**Short-stroke motorised linear slide**

**Who needs it**
- Builders of small assembly and dispensing machines. They now build this axis themselves and want one that bolts on complete.

**What it must do**
- Size class 80, stroke 100 mm, speed 500 mm/s
- Thrust: 341 N continuous, 1,000 N peak, taken at the table face
- Payload: 30 kg level, centred at the table face; 8 kg upright, held when power fails
- Repeatability: ±0.02 mm
- Life: 3,000 km at continuous thrust
- A full-speed run into either end with 30 kg, motor still pushing, must not bring hard parts together

**Must fit**
- Our stock 200 W, 200 V servo: 3,000 rpm, 60 mm flange, 50 mm pilot, M5 screws on a 70 mm circle, shaft 14 × 30 mm
- Customer's flat table: four M5 on 56 × 77 mm, two 5 mm pins midway, 77 mm apart
- Machine bed: M5 from below, rows 63 mm apart at 50 mm pitch; or M4 from above at 100 mm pitch
- Home and limit switches as a later option, on M3 nuts, adjustable along the stroke

**Limits**
- 460 × 105 × 75 mm overall, motor and fittings included
- 5 kg, so one person can mount it

**Environment**
- Dry indoor factory, no washdown
- Dropped screws must not fall onto the drive or guide
- Operators rest a hand on top: 50 N
- Greasing with the table in place and nothing taken apart
- Protective earth connection to IEC 60204-1

**Business**
- 500 a year
- Works cost: €700 with motor
- Maker: a precision machining and assembly shop. Product tooling is capped at €8,000, and fitters use hand tools.

---

Positions below are x from the motor's flange face, y from the middle of the body and z from the machine bed.

**1. Turning 200 W into 341 N at 500 mm/s**

The motor gives 200 W / 314 rad/s = 0.64 N m. A belt on a 20-tooth, 3 mm pitch pulley moves 60 mm a turn and would pull only 2π × 0.64 / 0.06 = 67 N, so it needs a gearbox. A ball screw needs none.
- Lead 10 mm gives 3,000 rpm × 10 mm = 500 mm/s, and 2π × 0.64 × 0.85 / 0.01 = 341.8 N.
- Lead 5 reaches only 250 mm/s. Lead 20 gives only 171 N.

The brief asks for repeatability, not absolute accuracy, so the cost aim selects a rolled 16 mm C7 screw instead of a ground one.

**2. Screw and guide side by side**

- Stacked: a 10 mm floor, a 24 mm guide and half the 28 mm nut put the screw's axis at least 48 mm up. The 60 mm motor on it then reaches 78 mm, and the limit is 75.
- Two guides with the screw between: two 34 mm blocks, a 29 mm nut flange, two 2 mm walls and four 1 mm gaps already make the 105 mm limit, before the switch rail goes on. The second guide also costs more.
- One guide beside the screw fits. The screw runs at y −12, z 32 and the rail at y 20.

The price is a moment on one guide block. At 1,000 N the table face is 32 mm above the screw and 12 mm beside it, which gives 32 N m in pitch and 12 N m in yaw. The payload adds 300 N × 20 mm = 6 N m in roll and, 6 mm from the block's middle, 2 N m in pitch. A size 15 block allows 175, 175 and 160 N m, and 24.2 kN. The shares add to 0.193 + 0.069 + 0.038 + 0.012 = 0.31, a static safety of 3.2.

The motor stands in line. Folded beside the 82 mm body, its 60 mm flange would make 142 mm.

**3. Getting the table out past a fixed cover**

A sealing strip threaded through the carriage would close the body, but it wears and needs adjusting. The brief only asks for protection from falling parts. A rigid cover 66 mm wide therefore spans screw and rail, and the carriage comes out below it through a slot on each side. Two wings turn up to carry the table at z 64. The slots stay open to fine dust, and to small screws until a brush strip closes each.

The cover is 2 mm thick with solid lips along both edges. They raise its second moment from 44 mm⁴ for a flat sheet to about 145 mm⁴. A 50 N hand then bends it 50 × 201³ / (48 × 70,000 × 145) = 0.8 mm, and the carriage passes 1.5 mm below the lips.

**4. A channel that keeps everything parallel**

The base is an aluminium extrusion. Its section is about 1,000 mm², or 0.74 kg over 273 mm. The same section in steel would add 1.4 kg and break the 5 kg limit.

A rib 5 mm wide and 2 mm high runs along the floor, with both flanks milled. The rail lies against one flank, and both bearing blocks have a keyway over the same rib. The far wall is recessed to 2 mm at its thinnest to clear the guide block by 1 mm.

**5. One fixed end, one free end**

Two 7001 angular contact bearings take thrust both ways at the motor end. A steel retainer clamps their outer rings against a 3 mm shoulder. A locknut clamps their inner rings between two collars.

The bearing housing has an arm along the far wall to the motor plate. Its bore, the arm's end and the dowel holes are cut in one set-up, so motor and screw line up without shims. A double disc coupling rated 2.5 N m takes the 1.9 N m peak.

At the far end a 6000 bearing floats in its bore, so a warm screw can grow. This block's keyway has 0.5 mm of play and the block centres on its bearing.

**6. Joining nut to guide without bending the screw**

The nut sits in a 28.3 mm bore and floats 0.15 mm all round until its flange screws are tightened. Its narrow flange stands upright, passes beside the guide block and faces the open far end, where a straight driver reaches all four screws. The wall between nut bore and guide block thins to 0.85 mm, and to less at the bore's lead-in. It keeps the body near 80 mm wide, its size class, but is unproven: a trial carriage must show that it survives milling, or the bore must move.

**7. Running into the ends**

Payload and carriage bring ½ × 30.6 × 0.5² = 3.8 J. The rotor brings an estimated 2.1 J. Two polyurethane bumpers at each end, opposite each other about the screw, give an estimated 800 N/mm. With 1,000 N still pushing they compress 5.3 mm and reach 4.2 kN. The guide block has 7.3 mm before it touches either bearing block.

**8. Upright use, wiring and grease**

A ball screw runs backward under load, so the motor is the version with a spring-applied brake. Upright, 8.6 kg asks 84 N × 0.01 / 2π = 0.13 N m of its 1.3 N m.

The motor does not travel, so no cable moves. Power, brake and encoder plug into three sockets on its far side. An M4 screw with a toothed washer earths the base.

The nut is greased through a nipple in the far wing. The guide block is greased at the end of the stroke, through an 11 mm hole in the end cover and support block.

**Making**

- Base, cover and switch rail: 6063 extrusions, sawn, then milled or drilled. All three sections are open, so their dies are simple, but not yet priced against the tooling cap. Casting dies would not pay at 500 a year.
- Motor plate, bearing housing, support block and carriage: milled 6061. Bores that must line up share a set-up with their locating faces.
- End cover: laser cut from 4 mm 5052 sheet.
- Retainer, collars and locknut: turned C45, blackened. Lock pad and bumper bushes: turned brass. Bumpers: turned from TPU rod.
- Bought: motor, screw and nut, guide, coupling, bearings, nipples, O-ring, circlip, dowels, spacers, earth washer and screws.

**Assembly**

1. Screw the rail against the rib.
2. Build bearings, retainer, motor plate and two bumpers onto the housing. Set it on the rib, push the plate against the base's end and tighten.
3. Screw the carriage to the guide block. Fit its nipple and O-ring.
4. Pass the screw, with nut, support bearing and one collar, in from the far end. Fit the other collar, the locknut and its pad.
5. With the carriage at the motor end, tighten the nut.
6. Fit the support block with its bumpers and end cover. Tighten it with the carriage at the far end.
7. Fit the coupling, then the motor, then tighten both coupling clamps from above.
8. Fit the switch rail, earth screw and cover. Grease, and run the stroke slowly.

For service, the table comes off first. Four screws then free the cover and give access to coupling and locknut.

**Check against the brief**

- Stroke and speed: met, 100 mm plus 3 mm at each end, 500 mm/s.
- Thrust: to be tested at the table, with the brush strips named below in place. Before their drag and that of the guide and bearing seals, the motor gives 341 N continuous and, at 1.9 N m, 1,015 N peak. Of the continuous thrust, each 4 N of drag needs an efficiency one point above the assumed 0.85, as 2π × 0.64 / 0.01 = 402 N before losses. At 0.85 any drag above 0.8 N makes a miss, so the screw's maker must confirm more before release. The guide carries it, but the static ratings of nut and thrust bearings are still to be confirmed.
- Payload: met level, with static safety 3.2 for a load centred at the table face. A taller load lowers it. Met upright, 0.13 of 1.3 N m.
- Repeatability: to be tested to ±0.02 mm. The screw's order must also limit the nut's axial play.
- Life: missed by the guide on paper. At 341 N its equivalent load is 3.5 kN at worst. The usual load factor of 1.2 at this speed makes that 4.2 kN, so 50 × (14.2 / 4.2)³ ≈ 1,900 km. It needs a block rated about 16.5 kN, and room for it. Screw and bearings still need the same check.
- End run: to be tested, 5.3 of 7.3 mm estimated. The support block is the weak spot: 4.2 kN acts 22 mm above its 13 mm foot, a 92 N m tipping moment. That pulls 4.7 kN on each of its three M5 screws, 6.5 mm from the foot's edge; their preload and threads must be worked out. The payload's inertia also loads the guide, which must be inspected after such a run.
- Size: met, 411 × 94 × 64 of 460 × 105 × 75 mm, over screw heads, nipple and switch rail.
- Mass: met, 4.2 of 5 kg, estimated.
- Motor, table and bed: met. Motor plate: 50 mm bore, M5 on 70 mm. Wings: M5 on 56 × 77 mm, pins 77 mm apart. Floor: M5 at 63 × 50 mm, M4 at 100 mm. Bolting from above needs the cover off.
- Switches: met. No nut can clamp in the 7 mm entry window, and at the home end of the stroke it would take the home switch's place. The switch rail therefore runs on toward the motor and has its window at x 70.5 to 77.5. From bumper to bumper the carriage covers x 81.5 to 261.5, and there the slot is whole.
- Dropped screws: missed. The cover stops a straight fall onto screw or rail, but a small screw can still drop, roll or bounce in through a slot and lie in the guide block's path. Fine dust can enter too. Before release a soft brush strip must close each slot against screws and part only for the carriage. Its fixing and bristles have to be worked out and its drag measured, because the continuous thrust has only 0.8 N to spare. The model has no brush strips yet.
- Hand load: met in the middle of the cover, 0.8 mm of 1.5 mm. On one edge, where the cover also twists, it is to be tested.
- Greasing: met, both nipples are reached from outside, below the table.
- Earth: connection provided, continuity to be tested. The point still needs its PE mark.
- Cost and tooling: not costed. Quotes must be totalled against €700 and €8,000 before release. The rolled screw, single guide, open extrusions and laser-cut end cover serve them.

design.py (build123d, millimetres) builds the pieces and their assembly, and ends with product, the parts list, where each made piece names the folder of its shop programs. Its other words: bodies: what moves as one, the first standing still; joins: how the copies of a body hold; joints: a tree, each at 0 in the pose drawn; flexible: thin and springy; stops: copies that meet at the end of a range; couples: gears, screws, belts and cables; cables: drawn only; order: each copy with the way it comes from, and how far; show: about six seconds of the product at work; carries: the load of its use; yearly: how many are made in a year; spec: the ratings, loads, sizes and flows of such a product; aside: pushed off its place meanwhile; drives: what moves each axis; tools: tool points with their payload; unit: two parts of one bought reducer or screw. Part 1 of 2:

FILE: design.py
"""Semi-enclosed ball screw module, size 80, stroke 100, with a 200 W brake servo in line.

x runs along the stroke from the motor's flange face, y from the middle of the base, z from its underside.
Pieces that carry the module's section keep y and z, and start at x = 0. Round pieces stand on z = 0.
"""
import math

from build123d import *


# Stroke and screw axis
STROKE, OVERTRAVEL = 100, 3
HOME_X, CARRIAGE_X = 121.5, 188  # the carriage's middle at home, and where it stands
AXIS_Y, AXIS_Z = -12, 32
LEAD_IN = 0.5

# Threads: pitch, tap drill, clearance hole, counterbore and its depth
PITCH = {2: 0.4, 2.5: 0.45, 3: 0.5, 4: 0.7, 5: 0.8, 6: 1}
TAP_DRILL = {3: 2.5, 4: 3.3, 5: 4.2, 6: 5}
CLEAR = {3: 3.4, 4: 4.5, 5: 5.5}
CBORE = {4: 7.5, 5: 9}
CBORE_DEPTH = 4.5
DRILL_ANGLE = 140

# Base
PLATE_T, BASE_L = 10, 273
BASE_END = PLATE_T + BASE_L
HALF_W, WALL_IN, WALL_TOP = 41, 36, 46
PANEL_DEPTH, PANEL_LOW, PANEL_HIGH = 1, 12, 37  # the sunk panel along each side
PANEL_Y = HALF_W - PANEL_DEPTH
BEVEL_Z, BEVEL_Y = 42, 38.5
EDGE_R = 0.4
FLOOR_Z, SEAT_HALF, SEAT_STOCK = 10, 35.5, 0.5  # milled seat of rail and blocks
TROUGH_Z, TROUGH_TOP, TROUGH_BOTTOM = 6.5, 12.5, 9  # room for the nut's flange and the lower bumpers
RECESS_Y, RECESS_Z = 38, 35  # room for the guide block in the far wall
RIB_W, RIB_Z = 5, 12  # the rail's datum, and the key of both bearing blocks
PORT_Z, PORT_DEPTH = 5.5, 15  # M4 holes in the ends
FRONT_PORTS_Y, REAR_PORTS_Y = (-29, 5, 24), (-36, 36)
BOLT_Y, MOUNT_Y = 29.5, 31.5  # rows of the block screws, and of the mounting holes, whose screw heads pass the rail
MOUNT_TAPS_X, MOUNT_BORES_X = (100, 150, 200, 250), (125, 225)
EARTH_X, EARTH_Z, EARTH_TAP, EARTH_WASHER_T = 20, 6, 9, 0.5  # screw in the far side for the machine's earth wire

# Cover
COVER_TOP, COVER_T, COVER_GAP = 61, 2, 0.1
COVER_HALF, COVER_FLAT, COVER_EDGE_Z = 33, 24, 59
LIP_IN = 24.5  # solid lips stiffen the cover and straddle the blocks
LINE_Y, LINE_W, LINE_DEPTH = 23.2, 0.8, 0.4
COVER_SCREWS_X, COVER_SCREW_Y = (74, 275), 12

# Sensor rail, with a slot for M3 nuts
SENSOR_X, SENSOR_L, SENSOR_Z = 46, 235, 24
SENSOR_H, SENSOR_T, SENSOR_BACK, SENSOR_LIP = 12, 6, 2, 1.4
SENSOR_ROOM, SENSOR_MOUTH = 5.8, 3.5
SENSOR_SCREWS = (5, 16, SENSOR_L - 16, SENSOR_L - 5)
SENSOR_Y = -PANEL_Y
SPACER_BORE, SPACER_D, SPACER_ROOM = 3.2, 5, 6  # under each screw, so that it clamps the back and not the lips
ENTRY_X, ENTRY_D = 28, 7  # window through the lips, where ISO 4032 M3 nuts go into the slot, outside the carriage's reach

# Motor plate and end cover
PLATE_CORNER, END_T = 2, 4
FOOT_LIFT = 0.5  # both end above the underside, so that only the base bears on the machine
CORNER_R = 3.2  # inside corners of milled outlines
H7 = 0.01  # bores stand in the middle of their tolerance
ARM_SCREWS = [(17, AXIS_Z + s * 10) for s in (-1, 1)]
DOWELS = [(24, AXIS_Z + s * 10) for s in (-1, 1)]
DOWEL_D, DOWEL_L, DOWEL_OUT = 4, 12, 5  # ISO 2338
DOWEL_PRESS, DOWEL_SLIP, DOWEL_ROOM, DOWEL_MOUTH = 3.98, 4.02, 2, 0.3

# Linear guide of size 15, SHS15V type: C 14.2 kN, C0 24.2 kN, static moments 160 N m in roll and 175 in pitch and yaw.
GUIDE_Y, RAIL_X, RAIL_L, RAIL_W, RAIL_H, RAIL_PITCH, RAIL_HOLES, RAIL_SEAT = 20, 87.5, 180, 15, 13, 60, 3, 5.3
BLOCK_L, BLOCK_STEEL, BLOCK_W, BLOCK_H, BLOCK_LIFT, BLOCK_PITCH, BLOCK_TAP = 64.4, 48, 34, 24, 3, 26, 4
BLOCK_SHIFT = 6  # from the carriage's middle
DATUM_Y = GUIDE_Y - RAIL_W / 2
BLOCK_TOP = FLOOR_Z + BLOCK_H
RAIL_SCREWS_X = [RAIL_X + RAIL_L / 2 + (k - RAIL_HOLES // 2) * RAIL_PITCH for k in range(RAIL_HOLES)]
BLOCK_SCREWS = [(BLOCK_SHIFT + i * BLOCK_PITCH / 2, GUIDE_Y + j * BLOCK_PITCH / 2) for i in (-1, 1) for j in (-1, 1)]
NIPPLE_Z, BLOCK_CAP_L = BLOCK_TOP - 5.5, (BLOCK_L - BLOCK_STEEL) / 2
BLOCK_CAP_SCREWS, BLOCK_CAP_SEAT = [(s * 12.5, 12) for s in (-1, 1)], 5.5  # y and z on the block

# Bearing housing and support block
FIXED_X, FIXED_T, SUPPORT_T = 65, 20, 13
FIXED_END, SUPPORT_X = FIXED_X + FIXED_T, BASE_END - SUPPORT_T
FOOT_HALF, SHOULDER_Z, TOWER_HALF, TOWER_Z = 35, 52, 24, COVER_TOP - COVER_T
FOOT_CHAMFER, WING_GAP = 1, 1  # the wings pass over the housing's corners
KEY_PLAY, KEYWAY_Z = 0.04, 12.5  # the housing's keyway on the rib
KEY_FLOAT, SUPPORT_KEYWAY_Z, SUPPORT_KEYWAY_R = 0.5, 15, 2.7  # the support block's is wider: it centres on its bearing
RETAINER_TAP, COVER_TAP, BUMPER_TAP, FOOT_TAP, SUPPORT_TAP, SUPPORT_SEAT = 8.5, 9.5, 10, 14, 15, 6  # depths
HOUSING_BOLTS = [(32, BOLT_Y), (53, BOLT_Y), *[(FIXED_X + FIXED_T / 2, s * BOLT_Y) for s in (1, -1)]]  # from below
SUPPORT_BOLT_X = SUPPORT_X + SUPPORT_T / 2
SUPPORT_BOLTS = [(SUPPORT_BOLT_X, s * BOLT_Y) for s in (-1, 1)]
SUPPORT_FOOT_BOLT = (SUPPORT_BOLT_X, 3)  # from below: with the near screw it straddles the bumpers' line
END_SCREWS = [(s * 19, 53) for s in (-1, 1)]
GREASE_HOLE = 11  # through end cover and support block: an 8 mm nozzle reaches the guide block's nipple at the stroke's far end

# Bearings as bore, outside and width, and what clamps the fixed pair
B7001, B6000, B6002 = (12, 28, 8), (10, 26, 8), (15, 32, 9)
SHOULDER_BORE, SHIELD_T, BALL_SHARE = 24, 0.6, 0.145  # a ball's radius, as a share of outside less bore
RETAINER_D, RETAINER_T, RETAINER_SPIGOT, RETAINER_PLAY, RETAINER_PITCH = 41, 4, 1.5, 0.05, 24
RETAINER_GAP = 0.5  # its flange stays off the housing, so that the screws clamp the outer rings whatever their width
COLLAR_D, COLLAR_BORE, COLLAR_L, COLLAR_CHAMFER = 16.5, 12.03, 6, 0.3
LOCKNUT_D, LOCKNUT_AF, LOCKNUT_L, LOCKNUT_PITCH = 24, 19, 10, 1
PAD_D, PAD_L, SET_SCREW_L = 3.2, 2, 4
RETAINER_X = FIXED_X - RETAINER_GAP - RETAINER_T
PAIR_X = RETAINER_X + RETAINER_T + RETAINER_SPIGOT
PAIR_END = PAIR_X + 2 * B7001[2]
LOCKNUT_X = PAIR_X - COLLAR_L - LOCKNUT_L
RETAINER_SCREWS = [(AXIS_Y + i * RETAINER_PITCH / 2, AXIS_Z + j * RETAINER_PITCH / 2) for i in (-1, 1) for j in (-1, 1)]

# Ball screw 1610 with two starts. Its nut has a narrow flange, which passes beside the guide block and faces the far end
SCREW_D, LEAD, TURNS, BALL_D, GROOVE_DEPTH = 16, 10, 18, 3.2, 1.3
STUB_X, STUB_D, STUB_L, FINE_L = 32, 10, 15, 14
LAND_D, LAND_L, CLIP_GROOVE, CLIP_T, TAIL_L = 13, 3, 9.6, 1, 11
THREAD_X = PAIR_END + COLLAR_L
TAIL_X = THREAD_X + TURNS * LEAD + LAND_L
NUT_D, NUT_L, NUT_FLANGE_D, NUT_AF, NUT_FLANGE_T, NUT_PCD = 28, 47, 48, 29, 10, 38
NUT_ANGLES, NUT_CBORE, NUT_SEAT = (60, 120, 240, 300), 8, 6  # the screws' heads lie flush
NUT_PORT_L, NUT_WAY_D = 4, 3  # grease port in the flange's seat, on top of the bolt circle, and its way down to the balls
WIPER_D, WIPER_T, WIPER_LIP = 22, 3, 0.6
WIPERS_X = (NUT_FLANGE_T - NUT_L + WIPER_LIP, NUT_FLANGE_T - WIPER_LIP - WIPER_T)
NUT_SCREWS = [(AXIS_Y + NUT_PCD / 2 * math.cos(math.radians(a)), AXIS_Z + NUT_PCD / 2 * math.sin(math.radians(a))) for a in NUT_ANGLES]

# Disc coupling
COUPLING_X, COUPLING_D, COUPLING_L, HUB_L, DISC_GAP = 12, 32, 35, 12, 2.5
CLAMP_Y, CLAMP_SEAT = 11, 4

# Carriage
CARRIAGE_L, WING_IN, WING_OUT, WING_LOW, WING_TOP = 74, 34, 43, 47.5, 64
WING_HOLE_Y, WING_PITCH, WING_DOWEL, WING_TAP, WING_DOWEL_DEPTH = (WING_IN + WING_OUT) / 2, 28, 5, 13.5, 7
FLAG_PITCH, FLAG_Z, FLAG_DEPTH = 15, 50.5, 7
FLAG_HOLES_X = [BLOCK_SHIFT + s * FLAG_PITCH / 2 for s in (-1, 1)]
BRIDGE_Z, CUTOUT_R = 55.5, 8.2  # the bridge is cut back toward the motor, to leave the bumpers room
NUT_FACE, BODY_END = 19.5, BLOCK_SHIFT + BLOCK_STEEL / 2  # ends of the nut housing and of the guide block's seat
TAIL_FACE = NUT_FACE + NUT_FLANGE_T - NUT_L
BODY_NEAR, BODY_FAR, LOBE_Z, KEEL_HALF, KEEL_Z = -31, 34.5, 11.5, 9, 8.5
LOBE_FAR, LOBE_CHAMFER = GUIDE_Y - BLOCK_W / 2, 1  # shoulder for the guide block's datum side, and its lead-in
SCREW_SEAT_Z, OPEN_CBORE = 50.5, 10  # of the guide block's screws; the counterbore beside the flange opens into its pocket
NUT_TAP, NUT_BORE = 13, NUT_D + 0.3  # the nut finds the screw's line before its flange is tightened

# Grease way from the far wing's side, across the bridge and through an O-ring into the nut's flange
GREASE_X, GREASE_Z, GREASE_M, GREASE_TAP, GREASE_L = 2, 52, 6, 7, WING_OUT - AXIS_Y + 2
FEED_Z, FEED_D = AXIS_Z + NUT_PCD / 2, 2.5
ORING_BORE, ORING_CORD, GLAND_D, GLAND_DEPTH = 3, 1.5, 6.5, 1.15

# Bumpers: a pair at each end, opposite about the screw, 800 N/mm together. They stop 30 kg and the rotor from 500 mm/s (5.9 J)
# in 3.8 mm, or in 5.3 mm and 4.2 kN with the motor still at peak thrust; 7.3 mm are free
BUMPER_D, BUMPER_BORE, BUMPER_CBORE, BUMPER_SEAT = 14, 5, 7, 4
BUMPERS = [(AXIS_Y + s * 6, AXIS_Z + s * 16.5) for s in (1, -1)]
BUSH_BORE, BUSH_D, BUSH_FLANGE_D, BUSH_FLANGE_T = 3.2, 4.9, 6.8, 1
BUSH_L = BUMPER_SEAT + BUSH_FLANGE_T
BUMPER_L = HOME_X - OVERTRAVEL + TAIL_FACE - FIXED_END

# Servo motor: 60 mm flange, pilot 50, four M5 on a 70 circle, shaft 14 x 30
MOTOR_W, MOTOR_L, MOTOR_PILOT, PILOT_L, MOTOR_PCD, SHAFT_D, SHAFT_L = 60, 121.5, 50, 3, 70, 14, 30
EAR_T, FLANGE_L, STATOR_END, BRAKE_END, CAP_FOOT_T = 7, 18.5, 55, 97, 3
MOTOR_FLAT, RELIEF_SHOULDER, MOTOR_CORNER, MOTOR_EDGE = 18.5, 20, 1.8, 0.5
TIE_X, TIE_L, TIE_AT, CAP_D, CAP_END_D, CAP_WALL = -89, 78, (16, 26), 53, 51, 2
CAP_STEP_Y, CAP_BLOCK_Y, CAP_BLOCK_LOW, CAP_BLOCK_HIGH = 27.5, 31, -11, 21.5
POWER_SOCKET, BRAKE_SOCKET, ENCODER_SOCKET = (-45, -3), (-63, 7), (-109, 6)  # x and z
SOCKET_FOOT, SOCKET_SEAT, SOCKET_NOTCH, SOCKET_SCREW_L, SOCKET_TAP = 4.5, 2.5, 2, 6, 4.5
SOCKET_LUG = (-6, 5.5)  # x and z of the brake socket's screw, from the socket's middle
CORE_X, CORE_L, CORE_D, ROTOR_D, AIR_GAP, END_TURN = -43, 19, 54, 29, 0.5, 5.5
FRONT_BEARING_X, REAR_BEARING_X, SEAL_X, SEAL_D, SEAL_T = -16, -96, -4, 26, 5
BRAKE_D, MAGNET_X, MAGNET_L, ARMATURE_T, LINING_T, BRAKE_GAP = 48, -76, 20, 3, 3, 0.2
CODE_X, CODE_D, BOARD_X, BOARD_D, BOARD_T = -104, 30, -113, 44, 1.6
WINDING_D, COIL_D, HEADER_Y, WIRE_D, ENCODER_WIRE_D, WIRE_PITCH = 48, 41, 20, 1.4, 3, 2.5
LINING_X = MAGNET_X - ARMATURE_T - LINING_T - 2 * BRAKE_GAP
MOTOR_BOLT = MOTOR_PCD / 2 * math.cos(math.radians(45))
MOTOR_SCREWS = [(AXIS_Y + i * MOTOR_BOLT, AXIS_Z + j * MOTOR_BOLT) for i in (-1, 1) for j in (-1, 1)]
PLATE_SCREWS = [(y, PORT_Z) for y in FRONT_PORTS_Y] + ARM_SCREWS
END_COVER_SCREWS = [(y, PORT_Z) for y in REAR_PORTS_Y] + END_SCREWS

UP = (Align.CENTER, Align.CENTER, Align.MIN)
DOWN = (Align.CENTER, Align.CENTER, Align.MAX)


def across(x):
    """The section plane at x: its coordinates are y and z."""
    return Plane.YZ.offset(x)


def facing(way, points):
    """Places on a face that looks the given way."""
    return [Location(Plane(origin=p, z_dir=way)) for p in points]


def drilled(d, depth, point_d=None, mouth=0):
    """A blind hole down from z = 0, with the drill's point and a lead-in at its mouth."""
    r, tip = d / 2, (point_d or d) / 2
    corners = [(0, 0), (r + mouth, 0), (r, -mouth), (r, -depth), (tip, -depth), (0, -depth - tip / math.tan(math.radians(DRILL_ANGLE / 2)))]
    return turned(corners)


def tapped(d, depth):
    return drilled(d, depth, TAP_DRILL[d])


def counterbored(d, depth, seat, bore=None):
    r, big = CLEAR[d] / 2, (bore or CBORE[d]) / 2
    return turned([(0, 0), (big, 0), (big, -seat), (r, -seat), (r, -depth), (0, -depth)])


def bored(d, depth, through=False):
    """A seat down from z = 0 with its lead-in; a through seat has one at each end."""
    r = d / 2
    far = [(r, LEAD_IN - depth), (r + LEAD_IN, -depth)] if through else [(r, -depth)]
    return turned([(0, 0), (r + LEAD_IN, 0), (r, -LEAD_IN), *far, (0, -depth)])


def turned(corners):
    """A body of revolution about z from its corners (radius, z)."""
    points = [(r, 0, z) for r, z in dict.fromkeys(corners)]
    return Solid.revolve(Face(Wire.make_polygon(points)), 360, Axis.Z)


def ring(bore, outside, z0, z1):
    return turned([(bore / 2, z0), (outside / 2, z0), (outside / 2, z1), (bore / 2, z1)])


def sleeve(bore, outside, x0, x1):
    """A ring about x."""
    return ring(bore, outside, x0, x1).rotate(Axis.Y, 90)


def mirrored(half):
    """A whole outline from its +y half."""
    return [*half, *[(-y, z) for y, z in reversed(half)]]


SIDE = [(HALF_W, 0), (HALF_W, PANEL_LOW), (PANEL_Y, PANEL_LOW + PANEL_DEPTH),
        (PANEL_Y, PANEL_HIGH - PANEL_DEPTH), (HALF_W, PANEL_HIGH), (HALF_W, BEVEL_Z)]
ROOF = [(COVER_HALF, COVER_EDGE_Z), (COVER_FLAT, COVER_TOP)]
END_SIDE = [(HALF_W, FOOT_LIFT), *SIDE[1:]]
END_OUTLINE = mirrored(END_SIDE + ROOF)
PLATE_OUTLINE = [*END_SIDE, *ROOF, (PLATE_CORNER - HALF_W, COVER_TOP), (-HALF_W, COVER_TOP - PLATE_CORNER), *[(-y, z) for y, z in reversed(END_SIDE[:-1])]]
BLOCK_HALF = [(FOOT_HALF - FOOT_CHAMFER, FLOOR_Z), (FOOT_HALF, FLOOR_Z + FOOT_CHAMFER), (FOOT_HALF, SHOULDER_Z), (TOWER_HALF, SHOULDER_Z), (TOWER_HALF, TOWER_Z)]
LEDGE_Y, LEDGE_Z = WING_IN - WING_GAP, WING_LOW - WING_GAP
HOUSING_HALF = [*BLOCK_HALF[:2], (FOOT_HALF, LEDGE_Z), (LEDGE_Y, LEDGE_Z), (LEDGE_Y, SHOULDER_Z), *BLOCK_HALF[3:]]
ARM_Y = DATUM_Y + KEY_PLAY / 2 + LEAD_IN


def keyway(play, top, mouth=0):
    """Under a block, over the base's rib, with a lead-in at its mouth."""
    near, far = DATUM_Y - RIB_W - play / 2, DATUM_Y + play / 2
    return list(dict.fromkeys([(near - mouth, FLOOR_Z), (near, FLOOR_Z + mouth), (near, top), (far, top), (far, FLOOR_Z + mouth), (far + mouth, FLOOR_Z)]))


def corners_at(sketch, points):
    return [v for v in sketch.vertices() if any(math.dist((v.X, v.Y), p) < 0.01 for p in points)]


# ---------------------------------------------------------------- extrusions

def base_section(stock=0):
    """The base's section; with stock, as it leaves the die."""
    seat, ledge = FLOOR_Z + stock, FLOOR_Z + SEAT_STOCK
    wall = [(HALF_W, -stock), *SIDE[1:], (BEVEL_Y, WALL_TOP), (WALL_IN, WALL_TOP)]
    recess = [(WALL_IN, RECESS_Z + RECESS_Y - WALL_IN), (RECESS_Y, RECESS_Z), (RECESS_Y, ledge)]
    step = [] if stock else [(SEAT_HALF, ledge), (SEAT_HALF, FLOOR_Z)]
    rib = [(DATUM_Y + stock, seat), (DATUM_Y + stock, RIB_Z), (DATUM_Y - RIB_W - stock, RIB_Z), (DATUM_Y - RIB_W - stock, seat)]
    trough = [(AXIS_Y + TROUGH_TOP + stock, seat), (AXIS_Y + TROUGH_BOTTOM, TROUGH_Z), (AXIS_Y - TROUGH_BOTTOM, TROUGH_Z), (AXIS_Y - TROUGH_TOP - stock, seat)]
    with BuildSketch() as section:
        Polygon(*wall, *recess, *step, *rib, *trough, *[(-y, z) for y, z in reversed([*wall, (WALL_IN, ledge), *step])], align=None)
        fillet(corners_at(section, mirrored(wall[1:]) + recess + trough[1:3]), EDGE_R)
    return section.sketch


def make_base():
    with BuildPart() as base:
        extrude(Plane.YZ * base_section(), BASE_L, dir=(1, 0, 0))
        with Locations([(x - PLATE_T, GUIDE_Y, 0) for x in RAIL_SCREWS_X]):
            Cylinder(4 / 2, FLOOR_Z, align=UP, mode=Mode.SUBTRACT)
        with Locations([(x - PLATE_T, y, 0) for x, y in SUPPORT_BOLTS]):
            Cylinder(5 / 2, FLOOR_Z, align=UP, mode=Mode.SUBTRACT)
        with Locations(facing((0, 0, -1), [(x - PLATE_T, y, 0) for x, y in [SUPPORT_FOOT_BOLT]])):
            add(counterbored(5, FLOOR_Z, SUPPORT_SEAT), mode=Mode.SUBTRACT)
        with Locations(facing((0, 0, -1), [(x - PLATE_T, y, 0) for x, y in HOUSING_BOLTS])):
            add(counterbored(4, FLOOR_Z, CBORE_DEPTH), mode=Mode.SUBTRACT)
        with Locations([(x - PLATE_T, s * MOUNT_Y, 0) for x in MOUNT_TAPS_X for s in (-1, 1)]):
            Cylinder(5 / 2, FLOOR_Z, align=UP, mode=Mode.SUBTRACT)
        with Locations([(x - PLATE_T, s * MOUNT_Y, FLOOR_Z) for x in MOUNT_BORES_X for s in (-1, 1)]):
            add(counterbored(4, FLOOR_Z, CBORE_DEPTH), mode=Mode.SUBTRACT)
        with Locations(facing((-1, 0, 0), [(0, y, PORT_Z) for y in FRONT_PORTS_Y]) + facing((1, 0, 0), [(BASE_L, y, PORT_Z) for y in REAR_PORTS_Y])):
            add(tapped(4, PORT_DEPTH), mode=Mode.SUBTRACT)
        with Locations(facing((0, 1, 0), [(SENSOR_X - PLATE_T + x, SENSOR_Y, SENSOR_Z) for x in SENSOR_SCREWS])):
            Cylinder(3 / 2, PANEL_Y - WALL_IN, align=UP, mode=Mode.SUBTRACT)
        with Locations(facing((0, 1, 0), [(EARTH_X - PLATE_T, HALF_W, EARTH_Z)])):
            add(tapped(4, EARTH_TAP), mode=Mode.SUBTRACT)
    return base.part


def cover_section():
    line = [(LINE_Y + LINE_W / 2, COVER_TOP), (LINE_Y, COVER_TOP - LINE_DEPTH), (LINE_Y - LINE_W / 2, COVER_TOP)]
    lip = [(LIP_IN, TOWER_Z), (LIP_IN, COVER_EDGE_Z - COVER_T), (COVER_HALF, COVER_EDGE_Z - COVER_T), (COVER_HALF, COVER_EDGE_Z)]
    with BuildSketch() as section:
        Polygon(*mirrored([*lip, (COVER_FLAT, COVER_TOP), *line]), align=None)
        fillet(corners_at(section, mirrored(lip)), EDGE_R)
    return section.sketch


def make_cover():
    with BuildPart() as cover:
        extrude(across(COVER_GAP) * cover_section(), BASE_L - 2 * COVER_GAP, dir=(1, 0, 0))
        with Locations([(x - PLATE_T, s * COVER_SCREW_Y, TOWER_Z) for x in COVER_SCREWS_X for s in (-1, 1)]):
            Cylinder(CLEAR[4] / 2, COVER_T, align=UP, mode=Mode.SUBTRACT)
    return cover.part


def sensor_rail_section():
    """Its back lies on z = 0."""
    lip = SENSOR_T - SENSOR_LIP
    half = [(SENSOR_H / 2, 0), (SENSOR_H / 2, SENSOR_T), (SENSOR_MOUTH / 2, SENSOR_T), (SENSOR_MOUTH / 2, lip), (SENSOR_ROOM / 2, lip), (SENSOR_ROOM / 2, SENSOR_BACK)]
    with BuildSketch() as section:
        Polygon(*mirrored(half), align=None)
        fillet(corners_at(section, mirrored(half[:4])), EDGE_R)
    return section.sketch


def make_sensor_rail():
    with BuildPart() as rail:
        extrude(Plane.YZ * sensor_rail_section(), SENSOR_L, dir=(1, 0, 0))
        with Locations([(x, 0, 0) for x in SENSOR_SCREWS]):
            Cylinder(CLEAR[3] / 2, SENSOR_BACK, align=UP, mode=Mode.SUBTRACT)
            with Locations((0, 0, SENSOR_BACK)):
                Cylinder(SPACER_ROOM / 2, SENSOR_T, align=UP, mode=Mode.SUBTRACT)
        with Locations((ENTRY_X, 0, SENSOR_BACK)):
            Cylinder(ENTRY_D / 2, SENSOR_T, align=UP, mode=Mode.SUBTRACT)
    return rail.part


# ---------------------------------------------------------------- plates and blocks

def plate_section():
    with BuildSketch() as section:
        Polygon(*PLATE_OUTLINE, align=None)
        fillet(corners_at(section, mirrored(SIDE[2:4])), CORNER_R)
    return section.sketch


def make_motor_plate():
    with BuildPart() as plate:
        extrude(Plane.YZ * plate_section(), PLATE_T, dir=(1, 0, 0))
        with Locations(facing((-1, 0, 0), [(0, AXIS_Y, AXIS_Z)])):
            add(bored(MOTOR_PILOT + 2 * H7, PLATE_T, through=True), mode=Mode.SUBTRACT)
        with Locations(facing((1, 0, 0), [(0, y, z) for y, z in MOTOR_SCREWS])):
            Cylinder(5 / 2, PLATE_T, align=UP, mode=Mode.SUBTRACT)
        with Locations(facing((-1, 0, 0), [(0, y, z) for y, z in PLATE_SCREWS])):
            add(counterbored(4, PLATE_T, CBORE_DEPTH), mode=Mode.SUBTRACT)
        with Locations(facing((1, 0, 0), [(PLATE_T, y, z) for y, z in DOWELS])):
            add(drilled(DOWEL_SLIP, DOWEL_OUT + DOWEL_ROOM, mouth=DOWEL_MOUTH), mode=Mode.SUBTRACT)
    return plate.part


def make_end_cover():
    with BuildPart() as cover:
        with BuildSketch(Plane.YZ):
            Polygon(*END_OUTLINE, align=None)
            with Locations(END_COVER_SCREWS):
                Circle(CLEAR[4] / 2, mode=Mode.SUBTRACT)
            with Locations((GUIDE_Y, NIPPLE_Z)):
                Circle(GREASE_HOLE / 2, mode=Mode.SUBTRACT)
        extrude(amount=END_T)
    return cover.part


def make_bearing_housing():
    """Block for the fixed bearings, with an arm along the far wall that carries the motor plate."""
    face, length = FIXED_X - PLATE_T, FIXED_END - PLATE_T
    with BuildPart() as housing:
        with BuildSketch(across(face)):
            Polygon(*mirrored(HOUSING_HALF), *keyway(KEY_PLAY, KEYWAY_Z, LEAD_IN), align=None)
        extrude(amount=FIXED_T)
        with BuildSketch(Plane.YZ):  # arm
            Polygon(*HOUSING_HALF, (ARM_Y, TOWER_Z), (ARM_Y, FLOOR_Z), align=None)
        extrude(amount=face)
        with Locations(facing((-1, 0, 0), [(face, AXIS_Y, AXIS_Z)])):
            add(bored(B7001[1] + H7, PAIR_END - FIXED_X), mode=Mode.SUBTRACT)
            Cylinder(SHOULDER_BORE / 2, FIXED_T, align=DOWN, mode=Mode.SUBTRACT)
        with Locations(facing((-1, 0, 0), [(face, y, z) for y, z in RETAINER_SCREWS])):
            add(tapped(3, RETAINER_TAP), mode=Mode.SUBTRACT)
        with Locations(facing((-1, 0, 0), [(0, y, z) for y, z in ARM_SCREWS])):
            add(tapped(4, PORT_DEPTH), mode=Mode.SUBTRACT)
        with Locations(facing((-1, 0, 0), [(0, y, z) for y, z in DOWELS])):
            add(drilled(DOWEL_PRESS, DOWEL_L - DOWEL_OUT + DOWEL_ROOM, mouth=DOWEL_MOUTH), mode=Mode.SUBTRACT)
        with Locations(facing((1, 0, 0), [(length, y, z) for y, z in BUMPERS])):
            add(tapped(3, BUMPER_TAP), mode=Mode.SUBTRACT)
        with Locations(facing((0, 0, -1), [(x - PLATE_T, y, FLOOR_Z) for x, y in HOUSING_BOLTS])):
            add(tapped(4, FOOT_TAP), mode=Mode.SUBTRACT)
        with Locations([(COVER_SCREWS_X[0] - PLATE_T, s * COVER_SCREW_Y, TOWER_Z) for s in (-1, 1)]):
            add(tapped(4, COVER_TAP), mode=Mode.SUBTRACT)
    return housing.part


def support_section():
    slot = keyway(KEY_FLOAT, SUPPORT_KEYWAY_Z)
    with BuildSketch() as section:
        Polygon(*mirrored(BLOCK_HALF), *slot, align=None)
        fillet(corners_at(section, slot[1:3]), SUPPORT_KEYWAY_R)
    return section.sketch


def make_support_block():
    with BuildPart() as block:
        extrude(Plane.YZ * support_section(), SUPPORT_T, dir=(1, 0, 0))
        with Locations(facing((-1, 0, 0), [(0, AXIS_Y, AXIS_Z)])):
            add(bored(B6000[1] + 2 * H7, SUPPORT_T, through=True), mode=Mode.SUBTRACT)
        with Locations(facing((1, 0, 0), [(0, y, z) for y, z in END_SCREWS])):
            Cylinder(4 / 2, SUPPORT_T, align=UP, mode=Mode.SUBTRACT)
        with Locations(facing((-1, 0, 0), [(0, y, z) for y, z in BUMPERS])):
            add(tapped(3, BUMPER_TAP), mode=Mode.SUBTRACT)
        with Locations(facing((1, 0, 0), [(0, GUIDE_Y, NIPPLE_Z)])):
            Cylinder(GREASE_HOLE / 2, SUPPORT_T, align=UP, mode=Mode.SUBTRACT)
        with Locations([(x - SUPPORT_X, y, SHOULDER_Z) for x, y in SUPPORT_BOLTS]):
            add(counterbored(5, SHOULDER_Z - FLOOR_Z, SUPPORT_SEAT), mode=Mode.SUBTRACT)
        with Locations(facing((0, 0, -1), [(x - SUPPORT_X, y, FLOOR_Z) for x, y in [SUPPORT_FOOT_BOLT]])):
            add(tapped(5, SUPPORT_TAP), mode=Mode.SUBTRACT)
        with Locations([(COVER_SCREWS_X[1] - SUPPORT_X, s * COVER_SCREW_Y, TOWER_Z) for s in (-1, 1)]):
            add(tapped(4, COVER_TAP), mode=Mode.SUBTRACT)
    return block.part


def make_carriage():
    """Its middle is x = 0."""
    with BuildPart() as carriage:
        with BuildSketch(Plane.YZ):
            Polygon(*mirrored([(WING_OUT, WING_LOW), (WING_OUT, WING_TOP), (WING_IN, WING_TOP), (WING_IN, BRIDGE_Z)]), align=None)
        extrude(amount=CARRIAGE_L / 2, both=True)
        with BuildSketch(Plane.XY.offset(WING_LOW)):  # cut-out toward the motor
            with Locations((TAIL_FACE, 0)):
                RectangleRounded(CARRIAGE_L, 2 * WING_IN, CUTOUT_R, align=(Align.MAX, Align.CENTER))
        extrude(amount=BRIDGE_Z - WING_LOW, mode=Mode.SUBTRACT)
        with BuildSketch(across(TAIL_FACE)):  # nut housing and seat of the guide block
            Polygon((BODY_NEAR, WING_LOW), (BODY_NEAR, LOBE_Z), (AXIS_Y - KEEL_HALF, LOBE_Z), (AXIS_Y - KEEL_HALF, KEEL_Z), (AXIS_Y + KEEL_HALF, KEEL_Z), (AXIS_Y + KEEL_HALF, LOBE_Z),
                    (LOBE_FAR - LOBE_CHAMFER, LOBE_Z), (LOBE_FAR, LOBE_Z + LOBE_CHAMFER), (LOBE_FAR, BLOCK_TOP), (BODY_FAR, BLOCK_TOP), (BODY_FAR, WING_LOW), align=None)
        extrude(amount=BODY_END - TAIL_FACE)
        with Locations((NUT_FACE, -WING_IN, 0)):  # pocket for the flange
            Box(CARRIAGE_L, WING_IN + LOBE_FAR, BRIDGE_Z, align=Align.MIN, mode=Mode.SUBTRACT)
        with Locations(facing((1, 0, 0), [(NUT_FACE, AXIS_Y, AXIS_Z)])):
            add(bored(NUT_BORE, NUT_FACE - TAIL_FACE), mode=Mode.SUBTRACT)
        with Locations(facing((1, 0, 0), [(NUT_FACE, y, z) for y, z in NUT_SCREWS])):
            add(tapped(4, NUT_TAP), mode=Mode.SUBTRACT)
        with Locations(facing((1, 0, 0), [(NUT_FACE, AXIS_Y, FEED_Z)])):
            add(drilled(FEED_D, NUT_FACE - GREASE_X), mode=Mode.SUBTRACT)
            Cylinder(GLAND_D / 2, GLAND_DEPTH, align=DOWN, mode=Mode.SUBTRACT)
        with Locations(facing((0, 1, 0), [(GREASE_X, WING_OUT, GREASE_Z)])):
            add(drilled(TAP_DRILL[GREASE_M], GREASE_L), mode=Mode.SUBTRACT)
            Cylinder(GREASE_M / 2, GREASE_TAP, align=DOWN, mode=Mode.SUBTRACT)
        with Locations([(x, y, WING_TOP) for x, y in BLOCK_SCREWS]):  # the far pair scallops the wing
            add(counterbored(4, WING_TOP - BLOCK_TOP, WING_TOP - SCREW_SEAT_Z), mode=Mode.SUBTRACT)
        with Locations((*BLOCK_SCREWS[2], SCREW_SEAT_Z)):
            Cylinder(OPEN_CBORE / 2, BRIDGE_Z - SCREW_SEAT_Z, align=UP, mode=Mode.SUBTRACT)
        with Locations((0, 0, WING_TOP)):
            with GridLocations(2 * WING_PITCH, 2 * WING_HOLE_Y, 2, 2):
                add(tapped(5, WING_TAP), mode=Mode.SUBTRACT)
            with GridLocations(0, 2 * WING_HOLE_Y, 1, 2):
                add(drilled(WING_DOWEL + H7, WING_DOWEL_DEPTH, mouth=DOWEL_MOUTH), mode=Mode.SUBTRACT)
        with Locations(facing((0, -1, 0), [(x, -WING_OUT, FLAG_Z) for x in FLAG_HOLES_X])):
            add(tapped(3, FLAG_DEPTH), mode=Mode.SUBTRACT)
    return carriage.part


# ---------------------------------------------------------------- turned pieces

def make_retainer():
    with BuildPart() as retainer:
        Cylinder(RETAINER_D / 2, RETAINER_T, align=UP)
        Cylinder((B7001[1] - RETAINER_PLAY) / 2, RETAINER_T + RETAINER_SPIGOT, align=UP)
        chamfer(retainer.edges().filter_by(GeomType.CIRCLE).group_by(Axis.Z)[-1], COLLAR_CHAMFER)
        chamfer(retainer.edges().filter_by(GeomType.CIRCLE).group_by(Axis.Z)[0], LEAD_IN)
        Hole(SHOULDER_BORE / 2)
        with GridLocations(RETAINER_PITCH, RETAINER_PITCH, 2, 2):
            Hole(CLEAR[3] / 2)
    return retainer.part


def make_collar():
    with BuildPart() as collar:
        Cylinder(COLLAR_D / 2, COLLAR_L, align=UP)
        Hole(COLLAR_BORE / 2)
        chamfer(collar.edges().filter_by(GeomType.CIRCLE), COLLAR_CHAMFER)
    return collar.part


def make_locknut():
    """M12 x 1, with a set screw toward -x; the spanner for its flats swings between the near wall and the housing's arm."""
    with BuildPart() as nut:
        Cylinder(LOCKNUT_D / 2, LOCKNUT_L, align=UP)
        chamfer(nut.edges().filter_by(GeomType.CIRCLE), LEAD_IN)
        Box(LOCKNUT_D, LOCKNUT_AF, LOCKNUT_L, align=UP, mode=Mode.INTERSECT)
        Hole(B7001[0] / 2)
        with Locations(facing((-1, 0, 0), [(0, 0, LOCKNUT_L / 2)])):
            Cylinder(4 / 2, LOCKNUT_D / 2, align=UP, mode=Mode.SUBTRACT)
    return nut.part


def make_lock_pad():
    with BuildPart() as pad:
        Cylinder(PAD_D / 2, PAD_L, align=UP)
    return pad.part


def make_bumper():
    with BuildPart() as bumper:
        Cylinder(BUMPER_D / 2, BUMPER_L, align=UP)
        chamfer(bumper.edges().filter_by(GeomType.CIRCLE).sort_by(Axis.Z)[-1], LEAD_IN)
        with Locations((0, 0, BUMPER_L)):
            CounterBoreHole(BUMPER_BORE / 2, BUMPER_CBORE / 2, BUMPER_L - BUMPER_SEAT)
    return bumper.part


def make_bumper_bush():
    """The bumper's screw tightens on it, and its flange keeps the urethane."""
    with BuildPart() as bush:
        Cylinder(BUSH_D / 2, BUSH_L, align=UP)
        chamfer(bush.edges().sort_by(Axis.Z)[0], COLLAR_CHAMFER)
        with Locations((0, 0, BUMPER_SEAT)):
            Cylinder(BUSH_FLANGE_D / 2, BUSH_FLANGE_T, align=UP)
        Hole(BUSH_BORE / 2)
    return bush.part


# ---------------------------------------------------------------- bought: drive train and guide

def make_ball_screw():
    """Stands on its drive end; the ends are machined to order."""
    r, start = SCREW_D / 2, THREAD_X - STUB_X
    end, tail, centre = start + TURNS * LEAD, TAIL_X - STUB_X, SCREW_D / 2 + BALL_D / 2 - GROOVE_DEPTH
    reach = math.sqrt((BALL_D / 2) ** 2 - (centre - r) ** 2)
    flank = [(centre - math.sqrt((BALL_D / 2) ** 2 - u * u), 2 * math.pi * u / LEAD) for u in (reach * k / 4 for k in range(-4, 5))]
    points = [(radius * math.cos(a), radius * math.sin(a)) for radius, a in flank]
    with BuildSketch() as section:
        with BuildLine():
            for s in (1, -1):
                groove = Spline([(s * x, s * y) for x, y in points])
                ThreePointArc(groove @ 1, (0, s * r), (-s * points[0][0], -s * points[0][1]))
        make_face()
    turn = Solid.extrude_linear_with_rotation(section.face(), (0, 0, 0), (0, 0, LEAD), 360)
    stub, journal, far, clip = STUB_D / 2, B7001[0] / 2, B6000[0] / 2, tail + B6000[2]
    with BuildPart() as screw:
        with Locations([(0, 0, start + k * LEAD) for k in range(TURNS)]):
            add(turn)
        add(turned([(0, 0), (stub - LEAD_IN, 0), (stub, LEAD_IN), (stub, STUB_L), (journal - LEAD_IN, STUB_L), (journal, STUB_L + LEAD_IN), (journal, start), (0, start)]))
        add(turned([(0, end), (LAND_D / 2, end), (LAND_D / 2, tail), (far, tail), (far, clip), (CLIP_GROOVE / 2, clip), (CLIP_GROOVE / 2, clip + CLIP_T + 0.1),
                    (far, clip + CLIP_T + 0.1), (far, tail + TAIL_L - LEAD_IN), (far - LEAD_IN, tail + TAIL_L), (0, tail + TAIL_L)]))
    return screw.part


def make_ball_nut():
    with BuildPart() as nut:
        with BuildSketch(Plane.YZ):
            Circle(NUT_FLANGE_D / 2)
            Rectangle(NUT_AF, NUT_FLANGE_D, mode=Mode.INTERSECT)
        extrude(amount=NUT_FLANGE_T)
        add(sleeve(0, NUT_D, NUT_FLANGE_T - NUT_L, 0))
        chamfer(nut.edges().filter_by(GeomType.CIRCLE).sort_by(Axis.X)[0], LEAD_IN)
        with Locations(facing((1, 0, 0), [(NUT_FLANGE_T, y - AXIS_Y, z - AXIS_Z) for y, z in NUT_SCREWS])):
            add(counterbored(4, NUT_FLANGE_T, NUT_FLANGE_T - NUT_SEAT, NUT_CBORE), mode=Mode.SUBTRACT)
        add(sleeve(0, SCREW_D + 0.1, -NUT_L, NUT_FLANGE_T), mode=Mode.SUBTRACT)
        for x in WIPERS_X:  # a groove behind a lip keeps each wiper
            add([sleeve(0, WIPER_D, x, x + WIPER_T), sleeve(0, WIPER_D - 2 * WIPER_LIP, x - WIPER_LIP, x + WIPER_T + WIPER_LIP)], mode=Mode.SUBTRACT)
        add(along_x([(0, NUT_PCD / 2)], FEED_D, 0, NUT_PORT_L), mode=Mode.SUBTRACT)
        with Locations((NUT_PORT_L, 0, 0)):
            Cylinder(NUT_WAY_D / 2, (NUT_PCD + NUT_WAY_D) / 2, align=UP, mode=Mode.SUBTRACT)
    return nut.part


def make_nut_wiper():
    with BuildPart() as wiper:
        add(ring(SCREW_D + 0.1, WIPER_D, 0, WIPER_T))
    return wiper.part


def make_nipple(d, across_flats, high, length):
    with BuildPart() as nipple:
        with BuildSketch():
            RegularPolygon(across_flats / 2, 6, major_radius=False)
        extrude(amount=high)
        Cylinder(d / 2, length, align=DOWN)
        with Locations((0, 0, high)):
            CounterSinkHole(d / 8, 0.4 * across_flats, counter_sink_angle=120)
    return nipple.part


def make_grease_seal():
    """O-ring between carriage and flange."""
    with BuildPart() as seal:
        Torus((ORING_BORE + ORING_CORD) / 2, ORING_CORD / 2)
    return seal.part


def rail_section(play=0):
    with BuildSketch() as section:
        Rectangle(RAIL_W + 2 * play, RAIL_H + play, align=(Align.CENTER, Align.MIN))
        with Locations([(s * RAIL_W / 2, RAIL_H - 5) for s in (-1, 1)]):
            Circle(2.2 - play, mode=Mode.SUBTRACT)
    return section.sketch


def make_guide_rail():
    with BuildPart() as rail:
        extrude(Plane.YZ * rail_section(), RAIL_L, dir=(1, 0, 0))
        with Locations([(x - RAIL_X, 0, RAIL_H) for x in RAIL_SCREWS_X]):
            CounterBoreHole(CLEAR[4] / 2, CBORE[4] / 2, RAIL_SEAT)
    return rail.part


def make_guide_block():
    with BuildPart() as block:
        with Locations((0, 0, BLOCK_LIFT)):
            Box(BLOCK_STEEL, BLOCK_W, BLOCK_H - BLOCK_LIFT, align=UP)
        extrude(Plane.YZ * rail_section(0.03), BLOCK_L, both=True, mode=Mode.SUBTRACT)
        with Locations((0, 0, BLOCK_H)):
            with GridLocations(BLOCK_PITCH, BLOCK_PITCH, 2, 2):
                Hole(4 / 2, BLOCK_TAP + 1)
        for s in (-1, 1):
            add(along_x(BLOCK_CAP_SCREWS, 2, s * BLOCK_STEEL / 2, s * (BLOCK_STEEL / 2 - 6)), mode=Mode.SUBTRACT)
    return block.part


def make_block_cap(port):
    """Ball return and end seal of the guide block as one solid; one has the grease port."""
    with BuildPart() as cap:
        with Locations((0, 0, BLOCK_LIFT)):
            Box(BLOCK_CAP_L, BLOCK_W - 0.6, BLOCK_H - BLOCK_LIFT - 0.3, align=(Align.MIN, Align.CENTER, Align.MIN))
        extrude(Plane.YZ * rail_section(0.1), BLOCK_L, both=True, mode=Mode.SUBTRACT)
        add(along_x(BLOCK_CAP_SCREWS, 2.2, 0, BLOCK_CAP_L) + along_x(BLOCK_CAP_SCREWS, 4.2, BLOCK_CAP_SEAT, BLOCK_CAP_L), mode=Mode.SUBTRACT)
        if port:
            with Locations(facing((1, 0, 0), [(BLOCK_CAP_L, 0, NIPPLE_Z - FLOOR_Z)])):
                Cylinder(4 / 2, 5, align=DOWN, mode=Mode.SUBTRACT)
    return cap.part


def make_coupling():
    """About x: two slit clamping hubs, two disc packs and a middle ring, as one solid."""
    with BuildPart() as coupling:
        add(sleeve(SHAFT_D + 1, COUPLING_D, HUB_L + DISC_GAP, COUPLING_L - HUB_L - DISC_GAP))
        for x, bore in ((0, SHAFT_D), (COUPLING_L - HUB_L, STUB_D)):
            add(sleeve(bore, COUPLING_D, x, x + HUB_L))
            with Locations((x, 0, 0)):
                Box(HUB_L, COUPLING_D, 1, align=(Align.MIN, Align.MAX, Align.CENTER), mode=Mode.SUBTRACT)
            with Locations((x + HUB_L / 2, -CLAMP_Y, 0)):
                Cylinder(3 / 2, COUPLING_D, mode=Mode.SUBTRACT)
                with Locations((0, 0, COUPLING_D / 2)):
                    add(counterbored(3, COUPLING_D / 2, COUPLING_D / 2 - CLAMP_SEAT, 6), mode=Mode.SUBTRACT)
        for x in (HUB_L, COUPLING_L - HUB_L - DISC_GAP):
            add(sleeve(SHAFT_D + 1, COUPLING_D - 1, x + 1, x + DISC_GAP - 1))
            for side, start in ((x, 45), (x + DISC_GAP - 1, 135)):
                with BuildSketch(across(side)):
                    with PolarLocations(12, 2, start):
                        Circle(2.75)
                extrude(amount=1)
    return coupling.part


def make_inner_ring(bore, outside, width, balls=0):
    section = outside - bore
    with BuildPart() as inner:
        add(ring(bore, bore + 0.32 * section, 0, width))
        if balls:
            with Locations((0, 0, width / 2)):
                Torus((bore + outside) / 4, BALL_SHARE * section + 0.02, mode=Mode.SUBTRACT)
    return inner.part


def make_outer_ring(bore, outside, width, balls=0):
    """One solid with its balls and shields, or with the room that they take."""
    section = outside - bore
    with BuildPart() as outer:
        add(ring(bore + 0.355 * section, outside, 0, width))
        chamfer(outer.edges().filter_by(GeomType.CIRCLE).group_by(SortBy.RADIUS)[-1], 0.3)
        if balls:
            add(ring(bore, outside - 0.3 * section, SHIELD_T, width - SHIELD_T), mode=Mode.SUBTRACT)
            with Locations((0, 0, width / 2)):
                with PolarLocations((bore + outside) / 4, balls):
                    Sphere(BALL_SHARE * section, rotation=(0, 90, 0))
    return outer.part


def make_circlip():
    """DIN 471, for a 10 mm shaft."""
    with BuildPart() as clip:
        with BuildSketch():
            with Locations((0.3, 0)):
                Circle(CLIP_GROOVE / 2 + 1.5)
            with Locations([(-6.1, s * 2.1) for s in (-1, 1)]):
                Circle(1.6)
                Circle(0.7, mode=Mode.SUBTRACT)
            Circle(CLIP_GROOVE / 2, mode=Mode.SUBTRACT)
            Rectangle(10, 1.2, align=(Align.MAX, Align.CENTER), mode=Mode.SUBTRACT)
        extrude(amount=CLIP_T)
    return clip.part


# ---------------------------------------------------------------- bought: servo motor, about x, flange face at x = 0

def quarters(y, z):
    return [(y, z), (-z, y), (-y, -z), (z, -y)]


TIE_SCREWS = quarters(-TIE_AT[0], TIE_AT[1])
CAP_SCREWS = quarters(*TIE_AT)


def motor_section():
    """Square, with each corner relieved for the flange screw and its key."""
    half = MOTOR_W / 2
    corner = [(half, MOTOR_FLAT), (MOTOR_BOLT, RELIEF_SHOULDER), (RELIEF_SHOULDER, RELIEF_SHOULDER), (RELIEF_SHOULDER, MOTOR_BOLT), (MOTOR_FLAT, half)]
    with BuildSketch() as section:
        Polygon(*[quarters(*p)[k] for k in range(4) for p in corner], align=None)
        fillet(corners_at(section, quarters(*corner[2])), 4.5)
        fillet(corners_at(section, quarters(*corner[0]) + quarters(*corner[4])), 1)
    return section.sketch


def along_x(points, d, x0, x1):
    """Rods along x at the given y and z."""
    return [Pos(0, y, z) * sleeve(0, d, x0, x1) for y, z in points]


def leads(socket, count):
    """x and z of the leads behind a socket."""
    return [(socket[0], socket[1] + (k - (count - 1) / 2) * WIRE_PITCH) for k in range(count)]


def lead_ways(points, d, inner):
    """Holes along y for leads of diameter d, from inner outward."""
    return [Solid.make_cylinder(d / 2 + 0.3, MOTOR_W, Plane(origin=(x, inner, z), z_dir=(0, 1, 0))) for x, z in points]


PHASE_LEADS, BRAKE_LEADS = leads(POWER_SOCKET, 3), leads(BRAKE_SOCKET, 2)
EARTH_LEAD = (CORE_X + 1.5, POWER_SOCKET[1])
SOCKET_SCREW = (BRAKE_SOCKET[0] + SOCKET_LUG[0], BRAKE_SOCKET[1] + SOCKET_LUG[1])


def make_motor_flange():
    with BuildPart() as flange:
        with BuildSketch(Plane.YZ) as ears:
            Rectangle(MOTOR_W, MOTOR_W)
            chamfer(ears.vertices(), MOTOR_CORNER)
            with GridLocations(2 * MOTOR_BOLT, 2 * MOTOR_BOLT, 2, 2):
                Circle(5.8 / 2, mode=Mode.SUBTRACT)
        extrude(amount=-EAR_T)
        chamfer(flange.faces().sort_by(Axis.X)[-1].outer_wire().edges(), MOTOR_EDGE)
        extrude(across(-EAR_T) * motor_section(), FLANGE_L - EAR_T, dir=(-1, 0, 0))
        add(sleeve(0, MOTOR_PILOT, 0, PILOT_L))
        chamfer(flange.edges().filter_by(GeomType.CIRCLE).sort_by(Axis.X)[-1], LEAD_IN)
        add([sleeve(0, B6002[1], -FLANGE_L, FRONT_BEARING_X + B6002[2]), sleeve(0, SEAL_D, -FLANGE_L, PILOT_L),
             sleeve(B6002[1] + 6, CORE_D - 2, -FLANGE_L, -EAR_T), *along_x(TIE_SCREWS, 3, -FLANGE_L, -EAR_T - 2)], mode=Mode.SUBTRACT)
    return flange.part


def make_motor_frame():
    with BuildPart() as frame:
        extrude(across(-FLANGE_L) * motor_section(), STATOR_END - FLANGE_L, dir=(-1, 0, 0))
        add([sleeve(0, CORE_D, -STATOR_END, -FLANGE_L), *along_x(TIE_SCREWS, 3.2, -STATOR_END, -FLANGE_L), *lead_ways([*PHASE_LEADS, EARTH_LEAD], WIRE_D, 0)], mode=Mode.SUBTRACT)
    return frame.part


def make_motor_stator():
    """Laminated core with twelve slots."""
    with BuildPart() as core:
        with BuildSketch(across(CORE_X)):
            Circle(CORE_D / 2)
            Circle(ROTOR_D / 2 + AIR_GAP, mode=Mode.SUBTRACT)
            with PolarLocations(20, 12):
                Rectangle(7, 5, mode=Mode.SUBTRACT)
        extrude(amount=CORE_L)
    return core.part


def make_motor_winding():
    with BuildPart() as winding:
        with BuildSketch(across(CORE_X)):
            with PolarLocations(20, 12):
                Rectangle(7, 5)
        extrude(amount=CORE_L)
        add([sleeve(32, WINDING_D, x, x + END_TURN) for x in (CORE_X - END_TURN, CORE_X + CORE_L)])
    return winding.part


def make_motor_rotor():
    """Shaft with its magnets and the seats of brake and encoder."""
    front = FRONT_BEARING_X
    with BuildPart() as rotor:
        add([sleeve(0, SHAFT_D, 0, SHAFT_L), sleeve(0, B6002[0], front, PILOT_L - 1), sleeve(0, 18, -STATOR_END, front), sleeve(0, ROTOR_D, CORE_X, CORE_X + CORE_L),
             sleeve(0, 13, REAR_BEARING_X + B6000[2], -STATOR_END), sleeve(0, B6000[0], REAR_BEARING_X, -STATOR_END), sleeve(0, 8, CODE_X - 1, REAR_BEARING_X)])
        chamfer(rotor.edges().filter_by(GeomType.CIRCLE).sort_by(Axis.X)[-1], LEAD_IN)
    return rotor.part

def make_motor_seal():
    with BuildPart() as seal:
        add(sleeve(B6002[0] + 0.1, SEAL_D, SEAL_X, SEAL_X + SEAL_T))
        add(sleeve(B6002[0] + 3, SEAL_D - 3, SEAL_X, SEAL_X + SEAL_T - 1.5), mode=Mode.SUBTRACT)
    return seal.part


def make_brake_housing():
    with BuildPart() as housing:
        extrude(across(-STATOR_END) * motor_section(), BRAKE_END - STATOR_END, dir=(-1, 0, 0))
        fillet(housing.faces().sort_by(Axis.X)[0].edges(), MOTOR_EDGE)
        with BuildSketch(across(TIE_X)):  # open pockets for the tie screws' heads
            with PolarLocations(0, 4):
                with Locations((-TIE_AT[0], TIE_AT[1])):
                    Circle(3.2)
                    with Locations((-3, 3)):
                        Rectangle(12.4, 6)
        extrude(amount=TIE_X + BRAKE_END, dir=(-1, 0, 0), mode=Mode.SUBTRACT)
        add([sleeve(0, BRAKE_D, LINING_X - BRAKE_GAP, -STATOR_END), sleeve(0, B6000[1], -BRAKE_END, REAR_BEARING_X + B6000[2]), sleeve(0, 22, -BRAKE_END, -STATOR_END),
             *along_x(TIE_SCREWS, 3.2, TIE_X, -STATOR_END), *along_x(CAP_SCREWS, 2.5, -BRAKE_END, -BRAKE_END + 7), *lead_ways(BRAKE_LEADS, WIRE_D, 0)], mode=Mode.SUBTRACT)
        with Locations(facing((0, 1, 0), [(SOCKET_SCREW[0], MOTOR_W / 2, SOCKET_SCREW[1])])):
            Cylinder(2 / 2, SOCKET_TAP, align=DOWN, mode=Mode.SUBTRACT)
    return housing.part


def make_brake_magnet():
    """Pot for the 24 V coil."""
    with BuildPart() as magnet:
        add(sleeve(18, BRAKE_D, MAGNET_X, MAGNET_X + MAGNET_L))
        add([sleeve(27, COIL_D, MAGNET_X, MAGNET_X + MAGNET_L - 4), *lead_ways(BRAKE_LEADS, WIRE_D, 16)], mode=Mode.SUBTRACT)
    return magnet.part


def make_brake_coil():
    with BuildPart() as coil:
        add(sleeve(27, COIL_D, MAGNET_X + 1, MAGNET_X + MAGNET_L - 4))
    return coil.part


def make_brake_armature():
    """Drawn released."""
    with BuildPart() as armature:
        add(sleeve(20, BRAKE_D - 1, MAGNET_X - ARMATURE_T, MAGNET_X))
    return armature.part


def make_brake_disc():
    with BuildPart() as disc:
        add([sleeve(13, BRAKE_D - 4, LINING_X, LINING_X + LINING_T), sleeve(13, 18, LINING_X, MAGNET_X - 1)])
    return disc.part


def make_encoder_disc():
    with BuildPart() as disc:
        add([sleeve(8, CODE_D, CODE_X - 1, CODE_X), sleeve(8, 14, CODE_X, CODE_X + 5)])
    return disc.part


def make_encoder_board():
    """On three posts, with its reading head, header and chip."""
    with BuildPart() as board:
        add(sleeve(0, BOARD_D, BOARD_X - BOARD_T, BOARD_X))
        with BuildSketch(across(BOARD_X)):
            with PolarLocations(19.5, 3, 60):
                Circle(2)
        extrude(amount=-BRAKE_END - BOARD_X)
        with Locations((BOARD_X, 0, 12)):
            Box(CODE_X - BOARD_X - 2, 8, 6, align=(Align.MIN, Align.CENTER, Align.CENTER))
        with Locations((BOARD_X, HEADER_Y, ENCODER_SOCKET[1])):
            Box(6.5, 4, 6, align=(Align.MIN, Align.MAX, Align.CENTER))
        with Locations((BOARD_X - BOARD_T, -4, 0)):
            Box(1.4, 12, 12, align=(Align.MAX, Align.CENTER, Align.CENTER))
    return board.part


def make_encoder_cap():
    root, block_end = -BRAKE_END - CAP_FOOT_T, CAP_WALL - MOTOR_L
    with BuildPart() as cap:
        for x, d in ((-MOTOR_L, CAP_END_D), (root, CAP_D)):
            with BuildSketch(across(x)):
                Circle(d / 2)
        loft()
        fillet(cap.edges().sort_by(Axis.X)[0], 1)
        with BuildSketch(across(block_end)):  # seat of the socket
            Polygon((0, 0), (20, CAP_BLOCK_LOW), (CAP_BLOCK_Y, CAP_BLOCK_LOW), (CAP_BLOCK_Y, CAP_BLOCK_HIGH - 1), (CAP_STEP_Y, CAP_BLOCK_HIGH - 1),
                    (CAP_STEP_Y, CAP_BLOCK_HIGH), (6, CAP_END_D / 2 - 1), align=None)
        extrude(amount=-BRAKE_END - block_end - 1)
        with BuildSketch(across(root)):
            Circle(MOTOR_W / 2 - 1.5)
            with Locations(CAP_SCREWS):
                Circle(3.4)
                Circle(1.4, mode=Mode.SUBTRACT)
        extrude(amount=CAP_FOOT_T)
        add([sleeve(0, CAP_END_D - 2 * CAP_WALL, block_end, -BRAKE_END), *along_x(CAP_SCREWS[:1], 5.6, -MOTOR_L, root), *lead_ways([ENCODER_SOCKET], ENCODER_WIRE_D, 0)], mode=Mode.SUBTRACT)
    return cap.part


def make_socket(length, width, height, foot, pins, lug=None):
    """Keyed socket on a foot with two screw lugs; its mouth looks along +z."""
    with BuildPart() as socket:
        with BuildSketch():
            RectangleRounded(foot, width + 8, 1.5)
        extrude(amount=SOCKET_FOOT)
        with BuildSketch():
            RectangleRounded(length, width, 1.5)
        extrude(amount=height)
        with BuildSketch(Plane.XY.offset(height)):
            RectangleRounded(length - 2, width - 2, 0.8)
            with Locations((length / 2 - 1, 0)):
                Rectangle(1.6, 1.5, mode=Mode.SUBTRACT)
            with GridLocations(0, (width - 3) / pins, 1, pins):
                Circle(0.4, mode=Mode.SUBTRACT)
        extrude(amount=1.5 - height, mode=Mode.SUBTRACT)
        with GridLocations(0, width + 4, 1, 2):
            with Locations((0, 0, SOCKET_FOOT)):
                Hole(1, SOCKET_FOOT - 1)
        if lug:  # an open corner for the screw's head
            with Locations((lug[0], -lug[1], SOCKET_SEAT)):
                Hole(2.2 / 2)
                with Locations((SOCKET_NOTCH, SOCKET_NOTCH, 0)):
                    Box(foot, foot, height, align=(Align.MAX, Align.MAX, Align.MIN), mode=Mode.SUBTRACT)
    return socket.part


# ---------------------------------------------------------------- bought: screws and pins

def shank(d, length):
    return turned([(0, 0), (d / 2, 0), (d / 2, 0.12 * d - length), (0.38 * d, -length), (0, -length)])


def key_socket(size, top, depth):
    return Solid.extrude(Pos(0, 0, top) * RegularPolygon(size / 2, 6, major_radius=False, mode=Mode.PRIVATE).face(), (0, 0, -depth))


def make_cap_screw(d, length):
    """ISO 4762."""
    head, key = {2: (3.8, 1.5), 3: (5.5, 2.5), 4: (7, 3), 5: (8.5, 4)}[d]
    socket = key_socket(key, d, 0.55 * d)
    with BuildPart() as screw:
        Cylinder(head / 2, d, align=UP)
        chamfer(screw.edges().sort_by(Axis.Z)[-1], 0.09 * d)
        add(shank(d, length))
        add(socket, mode=Mode.SUBTRACT)
    return screw.part


def make_button_screw(d, length):
    """ISO 7380."""
    head, high = 1.9 * d, 0.55 * d
    socket = key_socket({2: 1.3, 2.5: 1.5, 3: 2, 4: 2.5, 5: 3}[d], high, 0.6 * high)
    with BuildPart() as screw:
        with BuildSketch(Plane.XZ):
            with BuildLine():
                Polyline((0.39 * d, high), (0, high), (0, 0), (head / 2, 0), (head / 2, 0.15 * high))
                RadiusArc((head / 2, 0.15 * high), (0.39 * d, high), -1.1 * d)
            make_face()
        revolve(axis=Axis.Z)
        add(shank(d, length))
        add(socket, mode=Mode.SUBTRACT)
    return screw.part


def make_set_screw():
    """ISO 4026 M4."""
    socket = key_socket(2, 0, 1.5)
    with BuildPart() as screw:
        add(shank(4, SET_SCREW_L))
        add(socket, mode=Mode.SUBTRACT)
    return screw.part
